**Background**

Telecom sites feed radio equipment and standby batteries from a 48 V DC bus. We need a plug-in rectifier module that turns single-phase mains into that DC. Four stand side by side in our 1U, 19-inch shelf. A technician swaps a failed one from the aisle while the others stay live.

**Goals**

- At least 50 A at 53.5 V, continuously, from 200 to 260 V mains, with inlet air up to 35 °C.
- At least 94% efficient at that load, and 10 ms of full output after the mains fails.
- Air enters at the front and leaves at the rear, at most 25 K warmer.
- Swapped without tools or loose cables. The release takes at most 10 N of finger force; the module bears a straight pull of 100 N to unplug it.
- Locks itself when home, and stays in if the shelf is tipped on its face.
- Three status lamps show at the front.
- 200,000 modules a year.

**Constraints**

- Mass at most 2 kg; IP20; 6 mm creepage from mains to output.
- Behind the stop plane, which is the front ends of the shelf's guides, the case is at most 104 mm wide, 41 high and 260 long. The front is at most 105 x 41 and stands at most 12 mm proud of that plane.
- The guides fill 6.5 mm of width and 3 mm of height at each of the case's four long edges.
- Seen from the aisle, the bay's right wall lies 0.5 mm from the case. It has a slot 5 to 14 mm behind the stop plane, 16 high, 3 deep, centred on the case's height.
- The shelf's socket carries all power and signals. It takes a card edge 2 mm thick and 82 wide, centred on the width, its underside 4.8 above the case's. The card's tip lies 273 behind the stop plane and enters 13. A key rib 1 mm thick stands 16.3 left of centre.

**Design reasoning**

**Air, height and the socket**

The brief asks for 50 x 53.5 = 2,675 W. I size the power stage for 3,000 W, or 56 A. At 94% and 2,675 W I may lose 171 W; my estimate is 155 W at the full 3 kW. To carry that at 25 K of rise takes 155 / (1.2 x 1,005 x 25) = 5.1 l/s.

The first question is where the fan goes. At the rear, the socket's card is 82 mm wide and centred, so only 11 mm is left at each side of a 104 mm case. A fan as high as the case cannot stand there, so it goes to the front, at the right, and the board is notched round it. I take a 40 x 40 x 28 fan. The case is 40.8 high, and two covers of 0.76 mm steel leave 39.3 between them. Each cover therefore has a notch, and the fan stands in it.

The socket also fixes the board's height. Above the board there are 33 mm to the insulating film under the top cover, which suits capacitors 30 high and a transformer of 31.5. Below it there are 3.75 mm to the lower film, enough for six flat synchronous rectifiers.

**Side walls that cool**

Eight power devices need a heat sink. One layout is a closed sheet box with sinks inside. Seen from above, the two chokes in the middle of the board leave only 3.7 mm of free width in all, and two sheet walls would take 1.5 of it. They would also add a joint between sink and case. So the sinks are the side walls: two extruded 6063-T6 rails, 9 mm thick, which take the covers' screws directly.

The four bridge switches, 24 W together, sit on the fan-side rail. The mains bridge, boost diode and two boost switches, 44 W together, sit on the other, which has nine fins. These are milled away where the devices, lamps and fuse stand. Silicone pads 0.5 mm thick insulate the devices. The transformer and the rectifiers under the board press on gap pads, which lead their heat into the covers.

**Power path**

A boost stage feeds a DC link, and a resonant full bridge feeds the transformer. With 30 : 4 + 4 turns the ratio is 7.5, and 7.5 x 53.5 = 401 V. I set the link at 414 V, above the 368 V crest of 260 V mains and below the capacitors' 450 V.

Three 330 µF capacitors, falling from 414 to 320 V, give ½ x 990 µF x (414² - 320²) = 34 J, or 12.8 ms at 2,675 W before losses. Two would give 8.5 ms, so there are three.

As the link falls, the resonant bridge has to make up for it: at 280 V by a gain of 401 / 280 = 1.43. The choke's 20 µH and the transformer's leakage of 6 µH resonate at 100 kHz with 97 nF, an impedance of 16.3 ohms against a load of 8/π² x 7.5² x 1.07 = 48.8, or 0.335. The transformer's 110 µH are 4.23 times the 26. By the first harmonic, the gain at 58 kHz is then 4.23 x 0.58² / √((5.23 x 0.58² - 1)² + (0.335 x 4.23 x 0.58 x (1 - 0.58²))²) = 1.52, so the controller may go down to 58 kHz. There the load's 10.5 A and the magnetising current's 12.7 A make a peak of √(10.5² + 12.7²) = 16.5 A. The choke is ordered to keep its 20 µH up to 25 A at 120 °C, and the transformer to bear 13 A of magnetising current as hot.

For the output rectifiers, Schottky diodes at about 0.7 V would lose 39 W at 56 A. Six MOSFETs lose 9 W, so 30 W less heat has to leave the module.

Mains enters the board on the lamp side and DC leaves on the fan side, with the insulation barrier between them and under the transformer.

**A grille that is also the handle**

The front may stand only 12 mm proud. A fixed bow needs about 20 mm behind it for fingers, so it is out. A separate folding bow would lie across the air inlet. So the inlet grille itself, a 79 x 30 honeycomb, is the handle, and it swings out on a 2 mm steel pin at the fan end. At 100 N the pin sees 50 / 3.14 = 16 MPa in double shear and, which governs, 50 x 3.6 / 0.785 = 229 MPa in bending, so it has to be of cold-drawn steel.

For the lock, captive screws with flush heads would need a tool. I use a leaf spring of 0.61 mm stainless 301, screwed into the fan rail. Its two teeth stand 2.5 mm out of the case's side and reach 2 mm into the wall's slot. Their sloping backs let them ride in on the wall. A cam on the handle's knuckle draws them in by about 3.2 mm when the handle opens.

The shut handle must not drift open, so an acetal slider bolts it. Pushed 4 mm to the left, it frees the handle, and a second leaf spring throws the handle's end about 6 mm out, where a finger can get behind it. The handle then swings to 90 degrees and stops against a bevel in the bezel. Ramps on bolt and keeper let it be pushed shut again.

The pull runs through pin, bezel and front plate into the fan rail, by two lugs, and into the covers, by four tabs. The bezel's rim meets the guides' ends and is the inward stop. The lamps sit on the board beside the rail, in line with the handle's edge, so a clear light pipe carries their light 7 mm sideways to windows beside it.

**Making 200,000 a year**

The covers, front plate and both leaf springs come from progressive dies. The covers' long edges are stepped 7 wide and 4 high for the guides, and small raised strips take up the play. Screw heads there must be flush: undercut heads only 0.55 deep fit into the 0.76 sheet. The plate is 1 mm, with extruded collars that carry the threads.

The rails are sawn from two extrusions, milled and tapped. Bezel and handle are moulded in flame-retardant PA6-GF30, with draft and walls mostly of 1.5 to 2.5 mm; the bezel needs slides for its hooks and its pin hole. The slider and the polycarbonate light pipe are moulded too. Films and pads are cut with steel-rule dies. Fan, semiconductors, magnetics, capacitors, screws, pin and earth stud are bought.

**Assembly**

Pads, devices and catch go on the rails first. The rails are set on the populated board, held by four screws, and the devices soldered. The front is built up on the bezel: handle, pin, slider, springs, light pipe, plate, then fan. It slides in and is screwed to the fan rail by its lugs. The bottom cover follows, then the earth screw, the top cover and the labels.

**Check against the brief**

- Output of 50 A: sized for 56 A; to be tested over the mains range.
- Efficiency: 2,675 / (2,675 + 155) = 94.5% by estimate; to be tested.
- 10 ms: the nominal parts do it, but capacitors 20% low leave 10.2 ms before losses and just under 10 after them, and mains that fails in the trough of the link's ripple takes a further 2,675 / (4π x 50) = 4.3 J, or 1.6 ms. The resonant bridge is therefore sized to hold full output down to 280 V: ½ x 792 µF x (414² - 280²) - 4.3 = 33 J, or 12 ms before losses. To be tested hot, when the transformer and resonant choke saturate soonest.
- Air: I expect 6.8 l/s, so 155 / (1.2 x 1,005 x 0.0068) = 19 K. To be tested; the finger guard makes the inlet the tighter end.
- Inlet at 35 °C: the lamp-side rail should reach about 110 °C. Whether the mains bridge, at 22 W, then keeps within its rated junction temperature has to be worked out. To be tested. The case is then too hot to hold, and a label says so. That won't save a hand, and between live neighbours a failed module may stay hot. So the swap instructions must call for gloves of contact heat level 2 to EN 407, which is tested at 250 °C, to be put on before the module is drawn out, and a pair must come with every shelf. The buyer has yet to agree to this, and the hazard stays open till then.
- Release: the slider's spring takes an estimated 3.7 to 6.8 N; to be tested with friction.
- 100 N pull: to be tested. The front plate is the weak piece: I expect a tab beside the fan to begin yielding at about 112 N. Its collars give only 0.7 to 0.8 diameters of thread.
- Lock and tipped shelf: met. With the handle shut, the teeth spring into the slot by themselves. At 20 N the catch sees about 290 MPa at its root, where even quarter-hard 301 bears 515, and the load turns the teeth further out.
- No tools or cables, and three lamps: met.
- Swap beside live neighbours: not shown. An inrush limiter for the link and a switch that parts the output from the bus must be designed into the board.
- Mass: met, about 1.7 kg.
- IP20: met. The widest opening, the catch's window of 11.2 x 14 mm, stops a 12.5 mm ball.
- Creepage: met, 6.4 mm against 6. An unused pin of a small converter, which is not drawn, would cut it to 5.9, so the converter is ordered without that pin, and the board has no pad for it.
- Bay: met. The case is 104 x 40.9 x 260 over its labels, the front 105 x 41 and 9.8 proud. The strips leave 3.1 mm for guides of 3.
- Slot and socket: met, but for the key slot's depth. The teeth are 13.6 high in the 16 mm slot, and the board's edge has the given sizes and a 1.2 mm key slot. This is 12 mm deep and the card enters 13, so it must be cut deeper unless the buyer confirms that the rib ends at least 1.3 mm inside the socket's mouth, as the slot's end is rounded.

One trade-off remains: a worn fan is changed on the bench, and the whole front must come off for it.

design.py (build123d, millimetres) builds the pieces and their assembly, and ends with product, the parts list, where each made piece names the folder of its shop programs. Its other words: bodies: what moves as one, the first standing still; joins: how the copies of a body hold; joints: a tree, each at 0 in the pose drawn; after: joints that move first; holds_by: the pair that keeps a setting, or hand, or load; stops: copies that meet at the end of a range; followers: pushed along until they touch; springs: their two ends; cables: drawn only; order: each copy with the way it comes from, and how far; show: about six seconds of the product at work; stands: false if it is held, hung or bolted down; mounted: what a wall, door or bench holds; part_of: the larger machine; limbs: a latch, tab or flap that bends as part of its piece; yearly: how many are made in a year; spec: the ratings, loads, sizes and flows of such a product; tools: tool points with their payload. Part 1 of 2:

FILE: design.py
"""Hot-swap telecom rectifier, 230 V to 53.5 V, 3 kW."""
import math

from build123d import *

# Pieces are drawn as the module lies in its shelf: x to the rear, y from the fan side, z up. POSE stands it on the fan side.

# Case
LENGTH, WIDTH, HEIGHT = 260, 105, 40.8
MID_Y, MID_Z = WIDTH / 2, HEIGHT / 2
SIDE = 0.5  # the case lies this far inside the bezel
SHEET, BEND_R = 0.76, 0.65
BEND = SHEET + BEND_R
STEP_Y, STEP_Z = 7.5, 4  # the covers' stepped edges run in the shelf's guides
SCREW_X, SCREW_Y = (30.5, 124, 212), (3.5, WIDTH - 3.5)
CASE_SCREWS = [(x, y) for x in SCREW_X for y in SCREW_Y]
FRONT_X, FRONT_Y = 5, (52.5, 89.5)
NOTCH_X, NOTCH_Y, EAR_X, EAR_Y = 29.7, 48, 27, 6.5  # the fan stands in a notch of each cover
BRIDGE_X, BRIDGE_Y, BRIDGE_L, BRIDGE_W, BRIDGE_H = 46, (4, WIDTH - 4), 14, 1.6, 0.9  # raised strips take up the play in the guides
HOOK_X, HOOK_Y, HOOK_L, HOOK_W = 4, 61.5, 2.8, 6
SINK, WASHER = 0.55, 0.5  # depth of the undercut screw heads; a spring washer pressed flat
HEAD, CLEAR, PITCH = {2: 3.5, 2.5: 4.7, 3: 5.5}, {2.5: 2.7, 3: 3.2}, {2.5: 0.45, 3: 0.5}
VENT_W, VENT_H, VENT_WEB, VENT_Z = 10, 5, 1.5, 34.8
VENTS = [(MID_Y + (col - 3.5) * (VENT_W + VENT_WEB), VENT_Z - row * (VENT_H + VENT_WEB))
         for row in range(4) for col in range(8) if row or 0 < col < 7]
RELIEF, GRILLE_Z, GRILLE_FOOT = 1, 9, 5.5
NECK_Y = STEP_Y + BEND + RELIEF
LINER_T, LINER_X, LINER_Y = 0.25, 10, 9.5
LABEL_T, LABEL_X, LABEL_L, LABEL_W = 0.1, 219.5, 45, 68
WARNING_X, WARNING_Y, WARNING_R = 6.3, 75.7, 8

BOARD_T, BOARD_X, BOARD_R, FAN_GAP = 2, 1.5, 0.55, 0.7
BOARD_Z = STEP_Z + SHEET
DECK = BOARD_Z + BOARD_T
TONGUE_L, TONGUE_W, KEY_X, KEY_Y, KEY_W = 13, 82, 261, 68.8, 1.2
BEVEL, BEVEL_L = 20, 1.1
FAN_ROOM = 32  # board and rail keep clear of the fan's screw heads up to here
RAIL_SCREWS = [(x, y) for x in (70, 232) for y in SCREW_Y]  # hold the rails on the board for soldering
WAFER_HEAD, WAFER_HOLE = (4, 0.6), 4.4  # their heads lie in holes of the bottom cover
EARTH, STUD_D = (254.5, 62.5), 5.4  # the earth stud, clinched into the bottom cover

# Rails: the side walls are the heat sinks
RAIL_X0, RAIL_X1, RAIL_TOP = 1.3, LENGTH - SHEET, HEIGHT - STEP_Z - SHEET
RAIL_MID = (DECK + RAIL_TOP) / 2
RAIL_FACE, RAIL_FOOT, FIN_TIP, SHORT_TIP, FIN_T, FIN_PITCH = 9.5, 2, 18, 16, 1.1, 3.3
UPSTAND = (8.7, 10)  # carries the top fin, inside the cover's step
FAN_FINS, LAMP_FINS = [], [FIN_TIP] * 2 + [SHORT_TIP] * 5  # tips of the fins under the top two
RAIL_WALL, RAIL_EAR = 1.7, 7  # the fan rail is milled down to these beside the fan
TOOLING_HOLE, TOOLING_D, TOOLING_DEPTH = (242, 8.9), 1.6, 3
TOP_DEPTH, BOTTOM_DEPTH, DEVICE_DEPTH = 8.1, 6.1, 5.4  # threads
PAD_T, PAD_Z, PAD_HOLE = 0.5, (DECK + RAIL_FOOT + 0.3, RAIL_TOP - FIN_T - 0.5), 3.1
FIN_CUTS, CUT_R = [(-10, 37, 50), (59, 163, PAD_Z[1]), (223, 270, 21.2)], 6.5  # (x, x, up to z): room for the lamps, the devices and the fuse
GAP_L, GAP_W, GAP_T, GAP_Y = 30, 40, 1.75, 35  # gap pads take the heat of transformer and rectifiers to the covers

# Fan: 40 mm, holes on a 32 square
FAN_S, FAN_T, FAN_PITCH, FAN_FLANGE, FAN_BORE, FAN_HUB, FAN_Y = 40, 28, 32, 4, 37.4, 22, 27.7
FAN_SCREWS = [(FAN_Y + u * FAN_PITCH / 2, MID_Z + v * FAN_PITCH / 2) for u in (-1, 1) for v in (-1, 1)]

# Front plate
PLATE_T, PLATE_R = 1, 0.8
PLATE_BEND = PLATE_T + PLATE_R
TABS, TAB_X, COLLAR_H = ((48.7, 56.5), (66.5, 94)), 9, {2.5: 1, 3: 1.1}  # tapped collars, as high as the hole's metal gives
SHOULDER = 17.5  # half its height between the tabs
GUARD_RINGS, GUARD_CELLS, GUARD_WEB = ((6, 9.4), (10.4, 14), (15, 18.2)), 12, 1
GUARD_SHUT = (GUARD_RINGS[-1], GUARD_CELLS // 2)  # the plate stays whole behind the handle's root
GATE_Y, GATE_W = 8.4, 8.4  # the catch passes here
LUG_X, LUG_Y, LUG_Z, LUG_SPAN = 6, 3.8, 10.5, (7.8, RAIL_TOP - MID_Z)  # two lugs take the handle's pull to the fan rail
LUG_SCREWS = [(LUG_X, MID_Z + k * LUG_Z) for k in (-1, 1)]

# Bezel, handle and slider
BEZEL_T, BEZEL_H, WALL, DRAFT = 5.5, 41, 1.5, 1
COVE = WALL / 2  # rounds the bezel's inside corners
FACE, INNER = -BEZEL_T, WALL - BEZEL_T
ROOF = MID_Z + BEZEL_H / 2 - WALL
BOSSES = [(y, MID_Z + k * h) for y, h in ((6.5, 11), (83, 14.6)) for k in (1, -1)]
BOSS_D, PILOT_D, PILOT_L, HOOK_T, PIPE_END, PIPE_HOLE, PIN_PLAY = 4.4, 1.7, 4.5, 1.7, 2.6, 3.6, 0.1
NICK_L, NICK_W, NICK_H = 3, 2, 0.4  # a notch marks the middle of the bezel's top
BRACE_Z, BRACE_L, BRACE_T = 12, 17.5, 1.2  # ribs behind the hood
LAMP_Y, LAMP_Z, LED_Y, PIPE = 98, [MID_Z + k * 7.5 for k in (-1, 0, 1)], 91, 2.2
PIVOT = Vector(-6.6, 6.2)
PIN_D, PIN_L, KNUCKLE_R, KNUCKLE_W, HOOD_W, HOOD_TOP, HOOD_L, HOOD_H = 2, 14, 2.7, 8.4, 19, (7.5, 13), 10.4, 3.2
PIN_LEAD = 2.3  # guides the pin into its blind hole
HEEL_EDGE = 0.6  # the knuckle's chamfers clear the coves of the hood's slot
DOOR_Y, DOOR_L, DOOR_W, DOOR_T, DOOR_RIM, DOOR_FLANK = 50.5, 79, 30, 2.5, 1.2, 4.2
DOOR_BACK = FACE - 0.1
CELL_AF, CELL_WEB, CELL_REACH, SPOKE, SPOKES, ROOT_L = 3.5, 0.9, 8, 1.6, 5, 10.6
SPOKE_PITCH = (DOOR_L - DOOR_W) / SPOKES
RIB_T, RIB_H, RIB_ROOT, NECK_T = 1.5, 4.6, 1.8, 1.4  # a ring behind the honeycomb stiffens the handle
KEEPER_Y, KEEPER_Z, KEEPER_L, KEEPER_W = DOOR_Y - SPOKE_PITCH / 2, MID_Z + 12.2, 4.2, 2.4
BOLT_T, PLAY, GUIDES = 1.7, 0.15, (22, 32)
KEEPER_X, KEEPER_TOP = INNER + BOLT_T + 2 * PLAY, KEEPER_Z + 0.85  # the keeper's hook ends under its post's top, so that the mould's steel can lean
KNOB_Y, KNOB_Z, KNOB_L, KNOB_W, KNOB_X, SLIDE = 6.7, 35.8, 5.5, 4, -7.7, 4
BAR_Z, BAR_END, BOLT_X, ENGAGE, SLAM = 35.6, 53, -5.2, 1.4, 35  # ramps on bolt and keeper let the handle be pushed shut
NOSE_Y, NOSE_LAND, OPENING_Z = KEEPER_Y + KEEPER_L - ENGAGE, 0.6, MID_Z + DOOR_W / 2 - DOOR_RIM
BAR_EDGE = 0.5
SPRING_D, SPRING_WIRE, SPRING_L, SPRING_Z = 3, 0.4, 14, 36.75  # holds the bolt home with 3.7 N
SWING = 90

# Kick spring: a leaf under the last boss; its finger bears on the handle's ring and throws the unlocked handle 6 out
KICK_T, KICK_R, KICK_W, KICK_ROOT, KICK_TIP, KICK_END, KICK_FINGER, KICK_FREE = 0.46, 2, 5.6, 78.5, 46.5, 89, (4, 2.6), 9
KICK_LIFT = -DOOR_BACK - RIB_H - KICK_T
KICK_Z = BOSSES[-1][1]
KICK_PLAN = [(KICK_END, KICK_Z + KICK_W / 2), (KICK_TIP + KICK_FINGER[0], KICK_Z + KICK_W / 2), (KICK_TIP + KICK_FINGER[0], KICK_Z + KICK_W / 2 + KICK_FINGER[1]),
             (KICK_TIP, KICK_Z + KICK_W / 2 + KICK_FINGER[1]), (KICK_TIP, KICK_Z - KICK_W / 2), (KICK_ROOT + 1, KICK_Z - KICK_W / 2),
             (KICK_ROOT + 1, WALL), (KICK_END, WALL)]  # its foot lies along the bezel's wall, which keeps it from turning

# Catch: a leaf spring whose two teeth stand out into the shelf's wall; the handle's cam lifts its bent tip
CATCH_T, CATCH_R, CATCH_W, TOOTH_R, TOOTH_BEND = 0.61, 3.8, 7, 2.5, 85
SEAT_Y, SEAT_X, CHANNEL_W, CATCH_SCREWS = 4, 38, 10, (41, 47.5)
CATCH_END, ROOT_X, SKI_L = 50.5, 36, 5.8
TOOTH = [(22.5, 2.2), (29.7, 4.7), (30.7, 4.7), (30.5, 2.6)]  # (along the leaf, out from it): a ramp, a land and a face that hooks
SLOPE, PRELOAD, SKI_ANGLE = 3, 2, 50
CAM_R, CAM_BASE, CAM_END = 5.6, 2.3, -51
WINDOW_X, WINDOW_L, WINDOW_W, WINDOW_R, CHANNEL_R = 9.4, 11.2, 14, 1.8, 2.6


def polar(r, degrees):
    return Vector(r, 0).rotate(Axis.Z, degrees)


ROOT = Vector(ROOT_X, SEAT_Y + CATCH_T / 2)
LEAF, SKI_NORMAL = polar(1, 180 + SLOPE), polar(1, 90 - SKI_ANGLE)
TOOTH_TIP = ROOT + LEAF * TOOTH[2][0] + polar(TOOTH[2][1], 270 + SLOPE)
SKI_ROOT = ROOT + LEAF * ((CAM_BASE + CATCH_T / 2 - (ROOT - PIVOT).dot(SKI_NORMAL)) / LEAF.dot(SKI_NORMAL))

# Large parts on the board. Each kind's leads: (diameter, places in the order of their numbers)
LEADS = {"MOSFET": (1.2, [(5.45, 2.7), (0, 2.7), (-5.45, 2.7)]),  # TO-247
         "Boost diode": (1.2, [(5.45, 2.7), (-5.45, 2.7)]),
         "Bridge": (1.2, [(12.5, 2.7), (2.5, 2.7), (-5, 2.7), (-12.5, 2.7)]),  # GBJ
         "Link capacitor": (1.7, [(0, 5), (0, -5)]),  # snap-in, 10 apart
         "Boost choke": (1.7, [(10, 15), (-10, 15)]),
         "Filter choke": (1.5, [(5.5, 7.5), (-5.5, 7.5), (-5.5, -7.5), (5.5, -7.5)]),
         "Resonant choke": (1.4, [(6.5, 10), (6.5, -10)]),
         "Transformer": (2, [(-16, -3), (-16, -13)] + [(16, y) for y in (-17, -13, -4, 0, 4, 13, 17)]),
         "Lamp tower": (0.5, [(x, y) for x in (0, 2.5, 5) for y in (-1.25, 1.25)])}
PACKAGES = {"MOSFET": (15.9, 20.9, 5, 14.75), "Boost diode": (15.9, 20.9, 5, 14.75), "Bridge": (30, 20, 4.6, 11)}  # width, height, thickness, height of the hole
MAGNETICS = {"Resonant choke": (21.5, 26.5, 19, 27), "Transformer": (38, 38, 26, 31.5)}  # unturned: base along x and y, core along x, height
YOKE, CAN_H, DEVICE_Y = 4, 30, RAIL_FACE + PAD_T
STAND_OFF, LEAD_SHOULDER = 4.5, (2.2, 1.2, 4.2)  # the leads' shoulders stay over the board
PARTS = {"MOSFET": [(x, DEVICE_Y, 0) for x in (62, 80, 98, 116)] + [(x, WIDTH - DEVICE_Y, 180) for x in (92, 110)],
         "Boost diode": [(74, WIDTH - DEVICE_Y, 180)],
         "Bridge": [(143, WIDTH - DEVICE_Y, 180)],
         "Link capacitor": [(46, 70, 0), (77, 70, 0), (61.5, 43, 0)],
         "Boost choke": [(115, 63, 0)],
         "Filter choke": [(209.5, 73.5, 0), (181.5, 73.5, 0)],
         "Resonant choke": [(116, 29.7, 90)],
         "Transformer": [(157, 39, 0)],
         "Lamp tower": [(7.5, LED_Y, 0)]}
FAN_SIDE_SEATS, LAMP_SIDE_SEATS = (sorted((x, DECK + STAND_OFF + hole, t) for kind, (_, _, t, hole) in PACKAGES.items() for x, _, turn in PARTS[kind] if turn == side)
                                   for side in (0, 180))  # each device's screw: x, z, thickness under its washer
PAD_SPANS = {"Fan rail pad": (FAN_SIDE_SEATS, 11, 11), "Lamp rail pad": (LAMP_SIDE_SEATS, 11, 16)}
OUTPUT_X = PARTS["Transformer"][0][0] + LEADS["Transformer"][1][-1][0]
RECTIFIERS = [(OUTPUT_X + 9 * side, y) for side, y in ((1, 17), (1, 27.8), (-1, 24), (1, 41.8), (1, 52.6), (-1, 52.6))]  # under the board, beside the transformer's output pins
FAN_HEADER = (16, 53)
LEAD_PLAY = 0.3

ON_BASE = (Align.CENTER, Align.CENTER, Align.MIN)


def block(x0, x1, y0, y1, z0, z1):
    return Solid.make_box(x1 - x0, y1 - y0, z1 - z0, Plane((x0, y0, z0)))


def bent(points, thickness=SHEET, radius=BEND_R):
    """The section of a bent strip, from the corners of its middle line."""
    with BuildSketch(mode=Mode.PRIVATE) as section:
        with BuildLine():
            FilletPolyline(*points, radius=radius + thickness / 2)
        trace(line_width=thickness)
    return section.sketch


def countersink(d, thickness=SHEET):
    return CounterSinkHole(HEAD[d] / 2 - SINK, HEAD[d] / 2, thickness + 0.01, 90)


def honeycomb(across, web, rows, columns):
    """Middles of hexagons in rows along x."""
    pitch = across + web
    return [((col + row % 2 / 2) * pitch, row * pitch * math.sqrt(3) / 2) for row in range(-rows, rows + 1) for col in range(-columns, columns + 1)]


def guard_cell(inner, outer):
    """The corners of one opening of the finger guard, about the fan's axis."""
    half = math.pi / GUARD_CELLS
    return [(r, side * (r * math.tan(half) - GUARD_WEB / 2 / math.cos(half))) for r, side in ((inner, -1), (outer, -1), (outer, 1), (inner, 1))]


def cover_blank():
    """What the two covers have in common, as the bottom one lies."""
    half = SHEET / 2
    edge = [(SIDE, STEP_Z + half), (STEP_Y + half, STEP_Z + half), (STEP_Y + half, half)]
    with BuildPart() as cover:
        with BuildSketch(Plane.YZ):
            add(bent(edge + [(WIDTH - y, z) for y, z in edge[::-1]]))
        extrude(amount=LENGTH)
        with BuildSketch():
            Polygon((0, 0), (EAR_X, 0), (EAR_X, EAR_Y), (NOTCH_X, EAR_Y), (NOTCH_X, NOTCH_Y), (0, NOTCH_Y), align=None)
            with Locations((HOOK_X, HOOK_Y)):
                Rectangle(HOOK_L, HOOK_W)
        extrude(amount=BOARD_Z, mode=Mode.SUBTRACT)
        with Locations(*[Pos(x, y, STEP_Z) * Rot(180, 0, 0) for x, y in CASE_SCREWS]):
            countersink(2.5)
        with Locations(*[Pos(FRONT_X, y) * Rot(180, 0, 0) for y in FRONT_Y]):
            countersink(3)
        ramp = [(-BRIDGE_L / 2, 0), (BRIDGE_H - BRIDGE_L / 2, -BRIDGE_H), (BRIDGE_L / 2 - BRIDGE_H, -BRIDGE_H), (BRIDGE_L / 2, 0)]
        for y in BRIDGE_Y:
            add(block(BRIDGE_X - BRIDGE_L / 2, BRIDGE_X + BRIDGE_L / 2, y - BRIDGE_W / 2, y + BRIDGE_W / 2, STEP_Z, BOARD_Z), mode=Mode.SUBTRACT)
            with BuildSketch(Plane((BRIDGE_X, y, STEP_Z), (1, 0, 0), (0, -1, 0))):
                Polygon(*ramp, *[(x, z + SHEET) for x, z in ramp[::-1]], align=None)
            extrude(amount=BRIDGE_W / 2, both=True)
    return cover.part


def make_bottom_cover():
    with BuildPart() as cover:
        add(cover_blank())
        with Locations(*RAIL_SCREWS):
            Hole(WAFER_HOLE / 2)
        with Locations(EARTH):
            Hole(STUD_D / 2)
    return cover.part


GRILLE_EDGE = [(NECK_Y, HEIGHT - BEND), (NECK_Y, RAIL_TOP - 0.3), (SIDE, RAIL_TOP - 0.3), (SIDE, DECK + 0.2), (GRILLE_FOOT, DECK + 0.2), (GRILLE_FOOT, GRILLE_Z)]
GRILLE = GRILLE_EDGE + [(WIDTH - y, z) for y, z in GRILLE_EDGE[::-1]]
RELIEF_X = LENGTH - BEND - RELIEF


def make_top_cover():
    half = SHEET / 2
    with BuildPart() as cover:
        add(mirror(cover_blank(), Plane.XY.offset(MID_Z), mode=Mode.PRIVATE))
        add(block(RELIEF_X, LENGTH, NECK_Y - RELIEF, WIDTH - NECK_Y + RELIEF, MID_Z, HEIGHT), mode=Mode.SUBTRACT)
        with BuildSketch(Plane.XZ.offset(-NECK_Y)):
            add(bent([(RELIEF_X, HEIGHT - half), (LENGTH - half, HEIGHT - half), (LENGTH - half, HEIGHT - 2 * BEND)]))
        extrude(amount=2 * NECK_Y - WIDTH)
        with BuildSketch(Plane.YZ.offset(LENGTH)):
            Polygon(*GRILLE, align=None)
            with Locations(*VENTS):
                RectangleRounded(VENT_W, VENT_H, 0.4, mode=Mode.SUBTRACT)
        extrude(amount=-SHEET)
        with Locations(*[Pos(LENGTH, y, RAIL_MID) * Rot(0, 90, 0) for y in SCREW_Y]):
            countersink(2.5)
    return cover.part


def plate_edge(tab, lug):
    """The front plate's upper edge as (y, height over its middle), with tabs that reach to this height and a lug that reaches to this y."""
    (low, rail), fan = LUG_SPAN, FAN_S / 2
    edge = [(GATE_Y, GATE_W / 2), (LUG_Y, GATE_W / 2), (LUG_Y, low), (lug, low), (lug, rail),
            (FAN_Y - fan, rail), (FAN_Y - fan, fan), (FAN_Y + fan, fan), (FAN_Y + fan, SHOULDER)]
    for y0, y1 in TABS:
        edge += [(y0, SHOULDER), (y0, tab), (y1, tab), (y1, SHOULDER)]
    return edge[:-1] + [(TABS[-1][1], rail), (WIDTH - SIDE, rail)]


COLLARS = ([((FRONT_X, y, MID_Z - k * (MID_Z - SHEET)), (0, 0, k), 3) for y in FRONT_Y for k in (-1, 1)]  # mouth, direction, thread
           + [((x, RAIL_WALL, z), (0, 1, 0), 2.5) for x, z in LUG_SCREWS] + [((PLATE_T, y, z), (-1, 0, 0), 3) for y, z in FAN_SCREWS])


def make_front_plate():
    top, half = HEIGHT - SHEET, PLATE_T / 2
    edge = plate_edge(top - PLATE_BEND - MID_Z, RAIL_WALL + PLATE_BEND)
    with BuildPart() as tabs:
        for y0, y1 in TABS:
            with BuildSketch(Plane.XZ.offset(-y0)):
                add(bent([(half, MID_Z + SHOULDER), (half, top - half), (TAB_X, top - half)], PLATE_T, PLATE_R))
            extrude(amount=y0 - y1)
        with BuildSketch(Plane.XY.offset(MID_Z + LUG_SPAN[0])):
            add(bent([(half, LUG_Y), (half, RAIL_WALL + half), (TAB_X, RAIL_WALL + half)], PLATE_T, PLATE_R))
        extrude(amount=LUG_SPAN[1] - LUG_SPAN[0])
        mirror(about=Plane.XY.offset(MID_Z))
    with BuildPart() as plate:
        with BuildSketch(Plane.YZ):
            Polygon(*[(y, MID_Z - h) for y, h in edge], *[(y, MID_Z + h) for y, h in edge[::-1]], align=None)
            for ring in GUARD_RINGS:
                with BuildSketch(mode=Mode.PRIVATE) as cell:
                    Polygon(*guard_cell(*ring), align=None)
                    fillet(cell.vertices(), 0.4)
                with Locations(*[Pos(FAN_Y, MID_Z) * Rot(0, 0, 360 * k / GUARD_CELLS) for k in range(GUARD_CELLS) if (ring, k) != GUARD_SHUT]):
                    add(cell.sketch, mode=Mode.SUBTRACT)
            with Locations(*[(LED_Y, z) for z in LAMP_Z]):
                Circle(PIPE_HOLE / 2, mode=Mode.SUBTRACT)
        extrude(amount=PLATE_T)
        add(tabs.part)
        for mouth, way, d in COLLARS:
            with Locations(Plane(mouth, z_dir=way)):
                Cylinder((d + PLATE_T) / 2, PLATE_T + COLLAR_H[d], align=ON_BASE)
                Cylinder(d / 2, PLATE_T + COLLAR_H[d], align=ON_BASE, mode=Mode.SUBTRACT)
        with Locations(*[Pos(PLATE_T, y, z) * Rot(0, 90, 0) for y, z in BOSSES]):
            countersink(2, PLATE_T)
    return plate.part


def rail_section(fins):
    """(y, z) round a rail, as the fan rail lies."""
    points = [(UPSTAND[0], RAIL_TOP + FIN_PITCH), (UPSTAND[0], RAIL_TOP), (SIDE, RAIL_TOP), (SIDE, DECK), (STEP_Y, DECK), (RAIL_FACE, DECK + RAIL_FOOT)]
    for k, tip in reversed(list(enumerate([FIN_TIP, FIN_TIP, *fins], -1))):
        top = RAIL_TOP - k * FIN_PITCH
        below, above = (UPSTAND[1] if k < level else RAIL_FACE for level in (0, 1))
        points += [(below, top - FIN_T), (tip, top - FIN_T), (tip, top), (above, top)]
    with BuildSketch(mode=Mode.PRIVATE) as section:
        Polygon(*points[:-1], align=None)
        fillet([v for v in section.vertices() if v.X > STEP_Y], 0.5)
    return section.sketch

def rail_holes(y, inward, devices):
    """(mouth, direction, thread, depth) of a rail's tapped holes."""
    face = y + inward * (RAIL_FACE - SCREW_Y[0])
    return ([((x, y, RAIL_TOP), (0, 0, -1), 2.5, TOP_DEPTH) for x in SCREW_X] + [((x, y, DECK), (0, 0, 1), 2.5, BOTTOM_DEPTH) for x, side in CASE_SCREWS + RAIL_SCREWS if side == y]
            + [((RAIL_X1, y, RAIL_MID), (-1, 0, 0), 2.5, TOP_DEPTH)] + [((x, face, z), (0, -inward, 0), 3, DEVICE_DEPTH) for x, z, _ in devices])


FAN_RAIL_HOLES, LAMP_RAIL_HOLES = rail_holes(SCREW_Y[0], 1, FAN_SIDE_SEATS), rail_holes(SCREW_Y[1], -1, LAMP_SIDE_SEATS)
TAP_DRILL, RUN_OUT, MOUTH = {2.5: 2.05, 3: 2.5}, 0.8, 4

def tapped(holes):
    for mouth, way, d, depth in holes:
        with Locations(Plane(mouth, z_dir=way)):
            Cylinder(d / 2, depth, align=ON_BASE, mode=Mode.SUBTRACT)
            Cylinder(TAP_DRILL[d] / 2, depth + RUN_OUT, align=ON_BASE, mode=Mode.SUBTRACT)
            Cone(MOUTH / 2, 0, MOUTH / 2, align=ON_BASE, mode=Mode.SUBTRACT)


def make_fan_rail():
    with BuildPart() as rail:
        with BuildSketch(Plane.YZ.offset(RAIL_X0)):
            add(rail_section(FAN_FINS))
        extrude(amount=RAIL_X1 - RAIL_X0)
        add([block(0, EAR_X, RAIL_WALL, FIN_TIP, 0, HEIGHT), block(0, FAN_ROOM, RAIL_EAR, FIN_TIP, 0, HEIGHT)], mode=Mode.SUBTRACT)
        for end, floor in ((SEAT_X, RAIL_WALL), (CATCH_END + CHANNEL_W / 4, SEAT_Y)):
            with BuildSketch(Plane.XZ.offset(-floor)), Locations((end / 2, MID_Z)):
                RectangleRounded(end, CHANNEL_W, CHANNEL_R)
            extrude(amount=floor - RAIL_FACE, mode=Mode.SUBTRACT)
        with BuildSketch(Plane.XZ):
            with Locations((WINDOW_X, MID_Z)):
                RectangleRounded(WINDOW_L, WINDOW_W, WINDOW_R)
            with Locations(*[(x, MID_Z) for x in CATCH_SCREWS]):
                Circle(2.5 / 2)
        extrude(amount=-SEAT_Y, mode=Mode.SUBTRACT)
        tapped(FAN_RAIL_HOLES)
        with Locations(*[Plane((x, SIDE, z), z_dir=(0, -1, 0)) for x, z in LUG_SCREWS]):
            countersink(2.5, RAIL_WALL)
    return rail.part


def make_lamp_rail():
    with BuildPart() as rail:
        with BuildSketch(Plane((RAIL_X1, WIDTH, 0), (0, -1, 0), (-1, 0, 0))):
            add(rail_section(LAMP_FINS))
        extrude(amount=RAIL_X1 - RAIL_X0)
        with BuildSketch(Plane.XZ.offset(RAIL_FACE - WIDTH)):
            for x0, x1, top in FIN_CUTS:
                with Locations((x0, top)):
                    RectangleRounded(x1 - x0, 2 * HEIGHT, CUT_R, align=(Align.MIN, Align.MAX))
        extrude(amount=FIN_TIP, mode=Mode.SUBTRACT)
        tapped(LAMP_RAIL_HOLES)
        with Locations(Plane((TOOLING_HOLE[0], WIDTH - SIDE, TOOLING_HOLE[1]), z_dir=(0, 1, 0))):
            Hole(TOOLING_D / 2, TOOLING_DEPTH)
    return rail.part


def make_catch():
    with BuildPart() as teeth:  # bent out from the leaf's two edges; here x runs along the leaf and y outward
        side, leg = CATCH_W / 2 + (TOOTH_R + CATCH_T / 2) * math.tan(math.radians(TOOTH_BEND / 2)), polar(CATCH_W, 90 - TOOTH_BEND)
        with BuildSketch(Plane.YZ):
            add(bent([(leg.X, -side - leg.Y), (0, -side), (0, side), (leg.X, side + leg.Y)], CATCH_T, TOOTH_R))
        extrude(amount=ROOT_X)
        with BuildSketch():
            Polygon((TOOTH[-1][0], -CATCH_T), *TOOTH[::-1], (TOOTH[0][0], -CATCH_T), align=None)
        extrude(amount=2 * side, both=True, mode=Mode.INTERSECT)
    with BuildPart() as catch:
        with BuildSketch(Plane.XY.offset(MID_Z)):
            add(bent([(CATCH_END, ROOT.Y), ROOT, SKI_ROOT, SKI_ROOT + polar(SKI_L, 180 - SKI_ANGLE)], CATCH_T, CATCH_R))
        extrude(amount=CATCH_W / 2, both=True)
        add(Pos(ROOT.X, ROOT.Y, MID_Z) * Rot(0, 0, 180 + SLOPE) * teeth.part)
        with Locations(*[Plane((x, SEAT_Y, MID_Z), z_dir=(0, 1, 0)) for x in CATCH_SCREWS]):
            Hole(CLEAR[2.5] / 2)
    return catch.part


def make_kick_spring():
    with BuildPart() as spring:
        with BuildSketch():
            add(bent([(-KICK_T / 2, KICK_END), (-KICK_T / 2, KICK_ROOT), (-KICK_T / 2 - KICK_LIFT, KICK_TIP)], KICK_T, KICK_R))
        extrude(amount=MID_Z)
        with BuildSketch(Plane.YZ):
            Polygon(*KICK_PLAN, align=None)
            with Locations(BOSSES[-1]):
                Circle(HEAD[2] / 2 - SINK, mode=Mode.SUBTRACT)
        extrude(amount=FACE, mode=Mode.INTERSECT)
    return spring.part


def make_slider_spring():
    with BuildPart() as spring:
        Cylinder(SPRING_D / 2, SPRING_L, align=ON_BASE)
        Hole(SPRING_D / 2 - SPRING_WIRE)
    return spring.part


def nick():
    return block(-NICK_L, 0, MID_Y - NICK_W / 2, MID_Y + NICK_W / 2, MID_Z + BEZEL_H / 2 - NICK_H, MID_Z + BEZEL_H / 2)


def pin_hole():
    with BuildPart(mode=Mode.PRIVATE) as hole:
        with BuildSketch(Plane((PIVOT.X, PIVOT.Y, MID_Z), (1, 0, 0), (0, -1, 0))):
            Polygon((0, -HEIGHT), (PIN_LEAD / 2, -HEIGHT), (PIN_LEAD / 2, -PIN_L / 2 - 0.3), (PIN_D / 2, -PIN_L / 2), (PIN_D / 2, PIN_L / 2), (0, PIN_L / 2), align=None)
        revolve(axis=Axis((PIVOT.X, PIVOT.Y, 0), (0, 0, 1)))
    return hole.part


def make_bezel():
    with BuildPart() as bezel:
        with BuildSketch(Plane.YZ), Locations((MID_Y, MID_Z)):
            RectangleRounded(WIDTH, BEZEL_H, 1)
        extrude(amount=-BEZEL_T, taper=DRAFT)
        chamfer(bezel.edges().group_by(Axis.X)[0], 0.3)
        with BuildSketch(Plane.YZ), Locations((MID_Y, MID_Z)):
            RectangleRounded(WIDTH - 2 * WALL + 0.2, BEZEL_H - 2 * WALL + 0.2, 1)
        extrude(amount=INNER, taper=DRAFT, mode=Mode.SUBTRACT)
        fillet(bezel.edges(Select.LAST).group_by(Axis.X)[0], COVE)
        add(nick(), mode=Mode.SUBTRACT)
        # the hood carries the handle's pin
        for x, length, width in ((FACE + 0.3, HOOD_L, HOOD_W), (PIVOT.X - HOOD_H, *HOOD_TOP)):
            with BuildSketch(Plane.YZ.offset(x)), Locations((SIDE - 0.03 * (x - FACE), MID_Z)):
                RectangleRounded(length, width, 0.6, align=(Align.MIN, Align.CENTER))
        loft()
        with BuildSketch(Plane.YZ.offset(FACE)), Locations((PIVOT.Y - KNUCKLE_R, MID_Z)):
            RectangleRounded(HOOD_L, KNUCKLE_W + 2 * PLAY, COVE, align=(Align.MIN, Align.CENTER))
        extrude(amount=FACE, taper=-DRAFT / 2, mode=Mode.SUBTRACT)
        for reach in (KNUCKLE_R - PLAY, HOOD_H):  # the handle's stop: a bevel on the end wall, in line with the pin
            with BuildSketch(Plane.YZ.offset(PIVOT.X - reach)), Locations((PIVOT.Y - reach, MID_Z)):
                RectangleRounded(HOOD_L, KNUCKLE_W + 2 * PLAY, COVE, align=(Align.MIN, Align.CENTER))
        loft(mode=Mode.SUBTRACT)
        add(pin_hole(), mode=Mode.SUBTRACT)
        with BuildSketch(Plane.YZ.offset(FACE)):
            with Locations((DOOR_Y, MID_Z)):
                SlotOverall(DOOR_L - 2 * DOOR_RIM, DOOR_W - 2 * DOOR_RIM)  # air
            with Locations(*BOSSES):
                Circle(BOSS_D / 2 + 0.3, mode=Mode.SUBTRACT)
            with Locations((PIVOT.Y - KNUCKLE_R, MID_Z)):
                RectangleRounded(2 * HOOD_L, KNUCKLE_W + 2 * PLAY, COVE, align=(Align.MIN, Align.CENTER))
            with Locations((KNOB_Y + SLIDE / 2, KNOB_Z)):
                Rectangle(KNOB_L + SLIDE, KNOB_W + 2 * PLAY)
            with Locations(*[(LAMP_Y, z) for z in LAMP_Z]):
                Rectangle(PIPE + 2 * PLAY, PIPE + 2 * PLAY)
        extrude(amount=WALL, mode=Mode.SUBTRACT)
        with BuildSketch(Plane.YZ.offset(INNER)):  # the slider's guides, and the bed and seat of its spring
            with Locations(*[(y, BAR_Z - PLAY) for y in GUIDES]):
                Rectangle(6, 1, align=(Align.CENTER, Align.MAX))
            with Locations((BAR_END + SPRING_L, SPRING_Z - SPRING_D / 2 - PLAY / 2)):
                Rectangle(SPRING_L - SLIDE - 1, 0.9, align=(Align.MAX, Align.MAX))
                with Locations((0, -0.9)):
                    Rectangle(WALL, SPRING_D + 2.4, align=(Align.MIN, Align.MIN))
        extrude(amount=-INNER - 0.6, taper=DRAFT / 2)
        with BuildSketch(Plane.YZ):
            with Locations(*BOSSES):
                Circle(BOSS_D / 2)
            with Locations(*[(WALL / 2, MID_Z + k * BRACE_Z) for k in (-1, 1)]):
                Rectangle(BRACE_L, BRACE_T, align=(Align.MIN, Align.CENTER))
        extrude(amount=INNER, taper=-DRAFT)
        with BuildSketch(Plane.YZ), Locations(*BOSSES):
            Circle(PILOT_D / 2)
        extrude(amount=-PILOT_L, taper=DRAFT / 2, mode=Mode.SUBTRACT)
        with Locations(Plane((0, *BOSSES[-1]), z_dir=(-1, 0, 0))):  # the kick spring lies on this boss
            Cylinder(BOSS_D / 2 + 0.2, KICK_T, align=ON_BASE, mode=Mode.SUBTRACT)
        for side in (-1, 1):  # hooks: the covers' windows drop over their barbs
            with BuildSketch(Plane.YZ.offset(INNER)), Locations((HOOK_Y, MID_Z + side * (MID_Z - SHEET - HOOK_T / 2))):
                Rectangle(HOOK_W - PLAY, HOOK_T)
            extrude(amount=HOOK_X + HOOK_L / 2 - 2 * PLAY - INNER, taper=DRAFT / 2)
            with Locations((HOOK_X, HOOK_Y, MID_Z + side * (MID_Z - SHEET))):
                Box(HOOK_L - 4 * PLAY, HOOK_W - 4 * PLAY, 2 * SHEET - PLAY)
    return bezel.part


def make_handle():
    """The grille is the handle: it swings out on its knuckle, whose cam lifts the catch."""
    corner = 90 - SKI_ANGLE - math.degrees(math.acos(CAM_BASE / CAM_R))
    back, straight = DOOR_BACK - PIVOT.X, DOOR_L - DOOR_W
    heel, ring_l, ring_w = KNUCKLE_R - PLAY, DOOR_L - 2 * DOOR_FLANK - PLAY, DOOR_W - 2 * DOOR_FLANK - PLAY
    with BuildPart() as root:
        with BuildSketch(Plane((PIVOT.X, PIVOT.Y, MID_Z))):
            with BuildLine():
                CenterArc((0, 0), CAM_R, CAM_END, corner - CAM_END)
                Polyline(polar(CAM_R, corner), (back + NECK_T, 0.65), (back + NECK_T, 4.2), (back + RIB_H, 7.6), (back + RIB_H, ROOT_L - 0.4), (back, ROOT_L),
                         (back - DOOR_T, ROOT_L), (back - DOOR_T, ROOT_L / 2), (-HOOD_H, HOOD_H), (-heel, heel), (-heel, 0))
                CenterArc((0, 0), heel, 180, 90)
                Polyline((0, -heel), (INNER + PLAY - PIVOT.X, -heel), polar(CAM_R, CAM_END))
            make_face()
            Circle(PIN_D / 2 + PIN_PLAY, mode=Mode.SUBTRACT)
        extrude(amount=KNUCKLE_W / 2, both=True)
        rims = [edge for face in root.faces().filter_by(Plane.XY) for edge in face.outer_wire().edges()]
        chamfer([edge for edge in rims if edge.center().X < INNER - NECK_T / 2 and edge.center().Y < PIVOT.Y + ROOT_L / 2], HEEL_EDGE)
        with BuildSketch(Plane.YZ), Locations((PIVOT.Y, MID_Z)):
            Rectangle(3 * ROOT_L, KNUCKLE_W)
        extrude(amount=2 * FACE, taper=DRAFT / 2, mode=Mode.INTERSECT)
    with BuildPart() as handle:
        for x, inset in ((0, 0), (0.9, 0.05), (DOOR_T, DOOR_FLANK)):
            with BuildSketch(Plane.YZ.offset(DOOR_BACK - x)), Locations((DOOR_Y, MID_Z)):
                SlotOverall(DOOR_L - 2 * inset, DOOR_W - 2 * inset)
        loft(ruled=True)
        with BuildSketch(Plane((DOOR_BACK, DOOR_Y, MID_Z), (0, 1, 0), (1, 0, 0))):
            SlotOverall(DOOR_L - 2 * DOOR_RIM, DOOR_W - 2 * DOOR_RIM)  # a ring of slots in the flank
            SlotOverall(DOOR_L - 2 * DOOR_FLANK, DOOR_W - 2 * DOOR_FLANK, mode=Mode.SUBTRACT)
            with GridLocations(SPOKE_PITCH, 0, SPOKES + 1, 1):
                Rectangle(SPOKE, DOOR_W, mode=Mode.SUBTRACT)
            for side in (-1, 1):
                with Locations((side * straight / 2, 0)), PolarLocations(DOOR_W / 2 - DOOR_FLANK / 2, 4, 36 - 90 * side, 144):
                    Rectangle(DOOR_FLANK + 1, SPOKE, mode=Mode.SUBTRACT)
            with Locations((-DOOR_L / 2, 0)):
                Rectangle(3 * DOOR_FLANK, KNUCKLE_W + 1, mode=Mode.SUBTRACT)
            cells = honeycomb(CELL_AF, CELL_WEB, 2, 8)
            with Locations(*[(u, v) for u, v in cells if math.hypot(max(abs(u) - straight / 2, 0), v) < CELL_REACH and u > PIVOT.Y + ROOT_L + CELL_AF / 2 - DOOR_Y]):
                RegularPolygon(CELL_AF / 2, 6, major_radius=False, rotation=30)
        extrude(amount=-DOOR_T, mode=Mode.SUBTRACT)
        with BuildSketch(Plane.YZ.offset(DOOR_BACK)), Locations((DOOR_Y, MID_Z)):
            SlotOverall(ring_l, ring_w)
            with Locations((RIB_ROOT / 2, 0)):
                SlotOverall(ring_l - 2 * RIB_T - RIB_ROOT, ring_w - 2 * RIB_T, mode=Mode.SUBTRACT)
        extrude(amount=RIB_H, taper=DRAFT / 2)
        add(root.part)
        with BuildSketch(Plane.YZ.offset(DOOR_BACK)), Locations((PIVOT.Y + ROOT_L - 2, MID_Z)):  # the neck is cored out
            RectangleRounded(3.6, KNUCKLE_W / 3, 1)
        extrude(amount=RIB_H, taper=-DRAFT, mode=Mode.SUBTRACT)
        with BuildSketch(Plane.YZ.offset(DOOR_BACK)), Locations((KEEPER_Y, KEEPER_Z + KEEPER_W / 2)):  # the keeper, behind which the slider's bolt passes
            Rectangle(SPOKE, 1.5 * KEEPER_W, align=(Align.CENTER, Align.MAX))
        extrude(amount=-PLAY - DOOR_BACK, taper=DRAFT / 2)
        with BuildSketch(Plane.XY.offset(KEEPER_Z - KEEPER_W + 0.05)):
            tip, land = KEEPER_Y + KEEPER_L, KEEPER_X + NOSE_LAND
            Polygon((DOOR_BACK, KEEPER_Y), (-PLAY, KEEPER_Y), (-PLAY, tip + (land + PLAY) * math.tan(math.radians(SLAM))), (land, tip), (DOOR_BACK, tip), align=None)
        extrude(amount=1.5 * KEEPER_W - 0.1)
        for x, z in ((KEEPER_X, MID_Z + DOOR_W / 2 - DOOR_FLANK), (0, KEEPER_TOP)):
            add(block(DOOR_BACK, x, KEEPER_Y + SPOKE / 2, tip, z, HEIGHT), mode=Mode.SUBTRACT)
    return handle.part


def make_slider():
    top, low, start = ROOF - PLAY, KNOB_Z - KNOB_W / 2, KNOB_Y - KNOB_L / 2
    with BuildPart() as slider:
        with BuildSketch(Plane.YZ.offset(INNER + PLAY)):
            Polygon((start - 2, low), (start + KNOB_L + 1, low), (start + KNOB_L + 3, BAR_Z), (NOSE_Y - 9, BAR_Z), (NOSE_Y - 7, OPENING_Z + PLAY), (BAR_END, OPENING_Z + PLAY),
                    (BAR_END, top), (start - 2, top), align=None)
        extrude(amount=-INNER - 2 * PLAY, taper=DRAFT / 2)
        chamfer(slider.edges().group_by(Axis.X)[0].sort_by(Axis.Z)[-1], BAR_EDGE)  # clears the bezel's cove
        for y in (FAN_Y - FAN_PITCH / 2, FAN_Y + FAN_PITCH / 2):  # its back clears the collars of the fan's screws
            add(block(-COLLAR_H[3] - 2 * PLAY, 0, y - SLIDE - 2.3, y + 2.3, 0, HEIGHT), mode=Mode.SUBTRACT)
        with BuildSketch(Plane.XY.offset(KEEPER_Z - KEEPER_W / 2)):
            back = INNER + PLAY + BOLT_T
            Polygon((back, NOSE_Y), (back, BAR_END), (BOLT_X, BAR_END), (BOLT_X, NOSE_Y + (back - NOSE_LAND - BOLT_X) * math.tan(math.radians(SLAM))), (back - NOSE_LAND, NOSE_Y), align=None)
        extrude(amount=BAR_Z - KEEPER_Z + KEEPER_W / 2)
        add(block(FACE, INNER + PLAY, KEEPER_Y, BAR_END, OPENING_Z - PLAY, HEIGHT), mode=Mode.SUBTRACT)
        with BuildSketch(Plane.YZ.offset(INNER + PLAY)), Locations((KNOB_Y, KNOB_Z)):
            RectangleRounded(KNOB_L, KNOB_W, 0.5)
        extrude(amount=KNOB_X - INNER - PLAY, taper=DRAFT / 2)
        with BuildSketch(Plane.YZ.offset(-PLAY)), Locations((KNOB_Y, KNOB_Z)):
            SlotOverall(KNOB_L - 2, KNOB_W - 2.4)
        extrude(amount=KNOB_X + WALL, taper=DRAFT, mode=Mode.SUBTRACT)
    return slider.part


def make_light_pipe():
    """Each stem takes a lamp's light round two mirrors of 45 degrees, past the rail's end, to its window."""
    front, back, y0, y1 = INNER + PLAY, INNER + PIPE + 0.6, LED_Y - PIPE / 2, LAMP_Y + PIPE / 2
    with BuildPart() as pipe:
        with BuildSketch(*[Plane.XY.offset(z) for z in LAMP_Z]):
            Polygon((front, y1), (back - PIPE, y1), (back, y1 - PIPE), (back, y0), (front + PIPE, y0), (front, y0 + PIPE), align=None)
        extrude(amount=PIPE / 2, both=True)
        for x, y, length in ((front, LAMP_Y, FACE - front), (back, LED_Y, PIPE_END - back)):
            with BuildSketch(Plane.YZ.offset(x)), Locations(*[(y, z) for z in LAMP_Z]):
                Rectangle(PIPE, PIPE)
            extrude(amount=length, taper=DRAFT)
        with Locations((INNER / 2, (LED_Y + LAMP_Y) / 2, MID_Z)):
            Box(-INNER - 2 * PLAY, WALL, LAMP_Z[-1] - LAMP_Z[0] + 2 * PIPE)
    return pipe.part


def board_outline():
    tip, y0, y1, k0, k1 = LENGTH + TONGUE_L, MID_Y - TONGUE_W / 2, MID_Y + TONGUE_W / 2, KEY_Y - KEY_W / 2, KEY_Y + KEY_W / 2
    tongue = [(RAIL_X1, y0), (tip, y0), (tip, k0), (KEY_X, k0), (KEY_X, k1), (tip, k1), (tip, y1), (RAIL_X1, y1)]
    notch = [(BOARD_X, NOTCH_Y + FAN_GAP), (FAN_ROOM, NOTCH_Y + FAN_GAP), (FAN_ROOM, RAIL_EAR), (EAR_X, RAIL_EAR)]
    with BuildSketch(mode=Mode.PRIVATE) as outline:
        Polygon((EAR_X, SIDE), (RAIL_X1, SIDE), *tongue, (RAIL_X1, WIDTH - SIDE), (BOARD_X, WIDTH - SIDE), *notch, align=None)
        fillet(outline.vertices(), BOARD_R)
    return outline.sketch

def make_main_board():
    with BuildPart() as board:
        with BuildSketch():
            add(board_outline())
            with Locations(*CASE_SCREWS, *RAIL_SCREWS):
                Circle(CLEAR[2.5] / 2, mode=Mode.SUBTRACT)
            with Locations(EARTH):
                Circle(CLEAR[3] / 2, mode=Mode.SUBTRACT)
            for kind, (d, leads) in LEADS.items():
                with Locations(*[Pos(x, y) * Rot(0, 0, turn) for x, y, turn in PARTS[kind]]), Locations(*leads):
                    Circle((d + LEAD_PLAY) / 2, mode=Mode.SUBTRACT)
        extrude(amount=BOARD_T)
        with BuildSketch(Plane.XZ):
            tip, cut = LENGTH + TONGUE_L, BEVEL_L * math.tan(math.radians(BEVEL))
            for z, way in ((0, 1), (BOARD_T, -1)):
                Polygon(*[(tip - BEVEL_L, z), (tip, z), (tip, z + way * cut)][::way], align=None)
        extrude(amount=-WIDTH, mode=Mode.SUBTRACT)
    return board.part


STUD_NOTCH = [(x, EARTH[1] + side * (STUD_D / 2 + 0.8)) for side, x in ((-1, RELIEF_X), (-1, EARTH[0] - STUD_D / 2 - 0.8), (1, EARTH[0] - STUD_D / 2 - 0.8), (1, RELIEF_X))]
LINER = [(NOTCH_X + 1, LINER_Y), (RELIEF_X, LINER_Y), *STUD_NOTCH, (RELIEF_X, WIDTH - LINER_Y), (LINER_X, WIDTH - LINER_Y), (LINER_X, NOTCH_Y + 1), (NOTCH_X + 1, NOTCH_Y + 1)]

LABEL, GAP_PAD = ([(u * length / 2, v * width / 2) for u, v in ((-1, -1), (1, -1), (1, 1), (-1, 1))] for length, width in ((LABEL_L, LABEL_W), (GAP_L, GAP_W)))
WARNING = [tuple(polar(WARNING_R, turn))[:2] for turn in (0, 120, 240)]
DIE_R = 1


def pad_shape(name):
    """A thermal pad's outline and holes, as (x, z) along its rail."""
    holes, before, after = PAD_SPANS[name]
    x0, x1, (z0, z1) = holes[0][0] - before, holes[-1][0] + after, PAD_Z
    return [(x0, z0), (x1, z0), (x1, z1), (x0, z1)], [(x, z) for x, z, _ in holes]


def die_cut(thickness, outline, holes=()):
    with BuildPart() as sheet:
        with BuildSketch():
            Polygon(*outline, align=None)
            fillet(vertices(), DIE_R)
            for hole in holes:
                with Locations(hole):
                    Circle(PAD_HOLE / 2, mode=Mode.SUBTRACT)
        extrude(amount=thickness)
    return sheet.part


def make_liner():
    return die_cut(LINER_T, LINER)


def make_rating_label():
    return die_cut(LABEL_T, LABEL)


def make_warning_label():
    return die_cut(LABEL_T, WARNING)


def make_fan_rail_pad():
    return die_cut(PAD_T, *pad_shape("Fan rail pad"))


def make_lamp_rail_pad():
    return die_cut(PAD_T, *pad_shape("Lamp rail pad"))


def make_gap_pad():
    return die_cut(GAP_T, GAP_PAD)


# Bought parts. Those on the board stand on z = 0
def leads(kind, top=1):
    d, places = LEADS[kind]
    with Locations(*[(x, y, -BOARD_T - 1.2) for x, y in places]):
        Cylinder(d / 2, BOARD_T + 1.2 + top, align=ON_BASE)


def make_device(kind):
    """A power semiconductor with its back on y = 0."""
    width, height, thickness, hole = PACKAGES[kind]
    with BuildPart() as device:
        add(block(-width / 2, width / 2, 0, thickness, STAND_OFF, STAND_OFF + height))
        chamfer(device.edges().filter_by(Axis.Z).group_by(Axis.Y)[-1], 0.6)
        with Locations(Plane((0, 0, STAND_OFF + hole), z_dir=(0, 1, 0))):
            Hole(3.4 / 2, 2 * thickness)
        leads(kind, STAND_OFF + 1)
        with Locations(*[(x, y, STAND_OFF - LEAD_SHOULDER[2]) for x, y in LEADS[kind][1]]):
            Box(*LEAD_SHOULDER, align=ON_BASE)
    return device.part


def make_rectifier():
    """A TOLL package."""
    with BuildPart() as chip:
        Box(11.7, 9.9, 0.5, align=ON_BASE)
        Box(10.4, 9.9, 2.3, align=ON_BASE)
    return chip.part


def make_link_capacitor():
    with BuildPart() as can:
        Cylinder(30 / 2, CAN_H, align=ON_BASE)
        fillet(can.edges().filter_by(GeomType.CIRCLE), 1)
        with Locations((0, 0, CAN_H)):
            Hole(12, 0.3)
        leads("Link capacitor")
    return can.part


def toroid(outer, inner, width, turns):
    """A wound ring about z."""
    with BuildPart() as ring:
        with BuildSketch(Plane.XZ), Locations(((outer + inner) / 4, 0)):
            RectangleRounded((outer - inner) / 2 - 2, width - 2, 2.5)
        revolve(axis=Axis.Z)
        with BuildSketch(*[Plane.XZ.rotated((0, 0, 360 * k / turns)) for k in range(turns)]), Locations(((outer + inner) / 4, 0)):
            RectangleRounded((outer - inner) / 2, width, 3.5)
        extrude(amount=0.8, both=True)
    return ring.part


def make_boost_choke():
    with BuildPart() as choke:
        Cylinder(42 / 2, 2, align=ON_BASE)
        add(Pos(0, 0, 14.5) * toroid(44, 16, 26, 24))
        leads("Boost choke")
    return choke.part


def make_filter_choke():
    with BuildPart() as choke:
        Box(15, 20, 2.5, align=ON_BASE)
        add(Pos(0, 0, 14) * Rot(0, 90, 0) * toroid(26, 10, 15, 14))
        leads("Filter choke")
    return choke.part


def make_core(kind):
    """A pair of ferrite halves, their legs along y."""
    _, width, depth, height = MAGNETICS[kind]
    with BuildPart() as core:
        with Locations((0, 0, 2)):
            Box(depth, width, height - 2, align=ON_BASE)
        with Locations((0, 0, 2 + YOKE)):
            Box(depth, 0.85 * width, height - 2 - 2 * YOKE, align=ON_BASE, mode=Mode.SUBTRACT)
    return core.part


def make_winding(kind):
    length, width, _, height = MAGNETICS[kind]
    with BuildPart() as winding:
        Box(length, width, 2, align=ON_BASE)
        with Locations((0, 0, 2 + YOKE)):
            Box(length - 2, 0.8 * width, height - 2 - 2 * YOKE, align=ON_BASE)
        fillet(winding.edges().filter_by(Axis.Z).group_by(Axis.Z)[-1], 0.35 * width)
        with GridLocations(length - 1.2, 0, 2, 1):
            Box(1.2, 0.3 * width, height / 2, align=ON_BASE)
        leads(kind)
    return winding.part


def make_lamp_tower():
    with BuildPart() as tower:
        add(block(-1.5, 6.5, -2.4, 2.4, 0, LAMP_Z[-1] + 2.2 - DECK))
        with Locations(*[Pos(-1.5, 0, z - DECK) * Rot(0, -90, 0) for z in LAMP_Z]):
            Cylinder(3 / 2, 1.5, align=ON_BASE)
        with Locations(*[(-3, 0, z - DECK) for z in LAMP_Z]):
            Sphere(1.45)
        leads("Lamp tower")
    return tower.part


def make_fan_frame():
    """The inlet lies on z = 0."""
    with BuildPart() as frame:
        with BuildSketch():
            RectangleRounded(FAN_S, FAN_S, 2)
        extrude(amount=FAN_T)
        with BuildSketch(Plane.XY.offset(FAN_FLANGE)):  # pockets between the barrel and the corner posts
            with PolarLocations(FAN_S / 2, 4):
                Polygon((0, 8), (0, 15.5), (-1.5, 15.5), (-3.8, 12.5), align=None)
            mirror(about=Plane.XZ)
        extrude(amount=FAN_T - 2 * FAN_FLANGE, mode=Mode.SUBTRACT)
        Hole(FAN_BORE / 2)
        with GridLocations(FAN_PITCH, FAN_PITCH, 2, 2):
            Hole(3.5 / 2)
        with BuildSketch(Plane.XY.offset(FAN_T)):
            Circle(FAN_HUB / 2)
            with PolarLocations(FAN_BORE / 4 + 0.3, 3):
                Rectangle(FAN_BORE / 2, 2)
        extrude(amount=-FAN_FLANGE)
    return frame.part


def make_fan_rotor():
    low, high = 2, FAN_T - FAN_FLANGE - 0.4
    with BuildPart() as blade:
        for r, lean in ((FAN_HUB / 2 - 3, 70), (FAN_BORE / 2, 50)):
            with BuildSketch(Plane.YZ.offset(r)), Locations((0, (low + high) / 2)):
                Rectangle(18, 1, rotation=lean)
        loft()
        Cylinder(FAN_BORE / 2 - 0.6, FAN_T, align=ON_BASE, mode=Mode.INTERSECT)
    with BuildPart() as rotor:
        with Locations((0, 0, low)):
            Cylinder(FAN_HUB / 2, high - low, align=ON_BASE)
        fillet(rotor.edges().sort_by(Axis.Z)[0], 2)
        with PolarLocations(0, 5):
            add(blade.part)
    return rotor.part


def make_screw(d, length, pan=None):
    """Cross recess; an undercut countersunk head that ends at z = 0, or a pan head (across, high) that bears there."""
    across, top = pan or (HEAD[d], 0)
    head = [(across / 2, 0), (across / 2, top * 0.45), (across * 0.3, top)] if pan else [(across / 2 - SINK, -SINK), (across / 2, 0)]
    with BuildPart() as screw:
        with BuildSketch(Plane.XZ):
            Polygon((0, -length), (d / 2 - 0.3, -length), (d / 2, 0.3 - length), (d / 2, head[0][1]), *head, (0, top), align=None)
        revolve(axis=Axis.Z)
        with BuildSketch(Plane.XZ, Plane.YZ):
            Polygon((-d / 2, top), (-d / 6, top - d / 2), (d / 6, top - d / 2), (d / 2, top), align=None)
        extrude(amount=d / 9, both=True, mode=Mode.SUBTRACT)
    return screw.part


def make_washer(bore, across):
    with BuildPart() as washer:
        Cylinder(across / 2, WASHER, align=ON_BASE)
        Hole(bore / 2)
    return washer.part


def make_toothed_washer():
    with BuildPart() as washer:
        add(make_washer(3.2, 6))
        with PolarLocations(3, 9):
            Box(1.6, 0.4, WASHER, align=ON_BASE, mode=Mode.SUBTRACT)
    return washer.part


def make_earth_stud():
    """Its head is pressed flush into the sheet, and isn't drawn"""
    with BuildPart() as stud:
        Cylinder(STUD_D / 2, BOARD_Z, align=ON_BASE)
        Hole(3 / 2)
    return stud.part


def make_pin():
    """The knurl's crests stand 2.2 across and bite into one cheek of the hood; only its grooves are drawn"""
    with BuildPart() as pin:
        Cylinder(PIN_D / 2, PIN_L)
        chamfer(pin.edges().filter_by(GeomType.CIRCLE), 0.2)
        with Locations((0, 0, -PIN_L / 2)), PolarLocations(PIN_D / 2, 12):
            Box(0.2, 0.2, 2.4, rotation=(0, 0, 45), align=ON_BASE, mode=Mode.SUBTRACT)
    return pin.part


POSE = Pos(0, 0, -TOOTH_TIP.Y) * Rot(90, 0, 0)
UP, DOWN, REAR, FRONT, LAMP_SIDE, FAN_SIDE = [0, -1, 0], [0, 1, 0], [1, 0, 0], [-1, 0, 0], [0, 0, 1], [0, 0, -1]


def at(x, y, z):
    return [round(v, 3) for v in (POSE * Pos(x, y, z)).position]


def facing(way, x, y, z):
    """The place of a part whose z points this way."""
    return Plane(at(x, y, z), z_dir=way).location


def on_board(kind, part):
    return [POSE * Pos(x, y, DECK) * Rot(0, 0, turn) * part for x, y, turn in PARTS[kind]]


if __name__ == "__main__":
    liner, gap_pad, rectifier = make_liner(), make_gap_pad(), make_rectifier()
    case_screw, front_screw, lug_screw, bezel_screw, rail_screw = make_screw(2.5, 8), make_screw(3, 4), make_screw(2.5, 4), make_screw(2, 5), make_screw(2.5, 6, WAFER_HEAD)
    earth_screw, device_screw, fan_screw = (make_screw(3, length, (5.6, 2.4)) for length in (6, 10, 30))
    catch_screw = make_screw(2.5, 4, (5, 2.1))
    fan = POSE * Pos(PLATE_T, FAN_Y, MID_Z) * Rot(0, 90, 0)
    device_washer, catch_washer = make_washer(3.2, 7), make_washer(2.7, 6)
    device_seats = ([facing(LAMP_SIDE, x, DEVICE_Y + t, z) for x, z, t in FAN_SIDE_SEATS] + [facing(FAN_SIDE, x, WIDTH - DEVICE_Y - t, z) for x, z, t in LAMP_SIDE_SEATS])
    catch_seats = [facing(LAMP_SIDE, x, SEAT_Y + CATCH_T, MID_Z) for x in CATCH_SCREWS]
    assembly = Compound(children=[
        POSE * make_top_cover(),  # Top cover-1
        POSE * make_bottom_cover(),  # Bottom cover-1
        POSE * make_fan_rail(),  # Fan rail-1
        POSE * make_lamp_rail(),  # Lamp rail-1
        POSE * make_front_plate(),  # Front plate-1
        POSE * make_bezel(),  # Bezel-1
        POSE * make_handle(),  # Handle-1
        POSE * make_slider(),  # Slider-1
        facing(LAMP_SIDE, INNER / 2, BAR_END, SPRING_Z) * make_slider_spring(),  # Slider spring-1
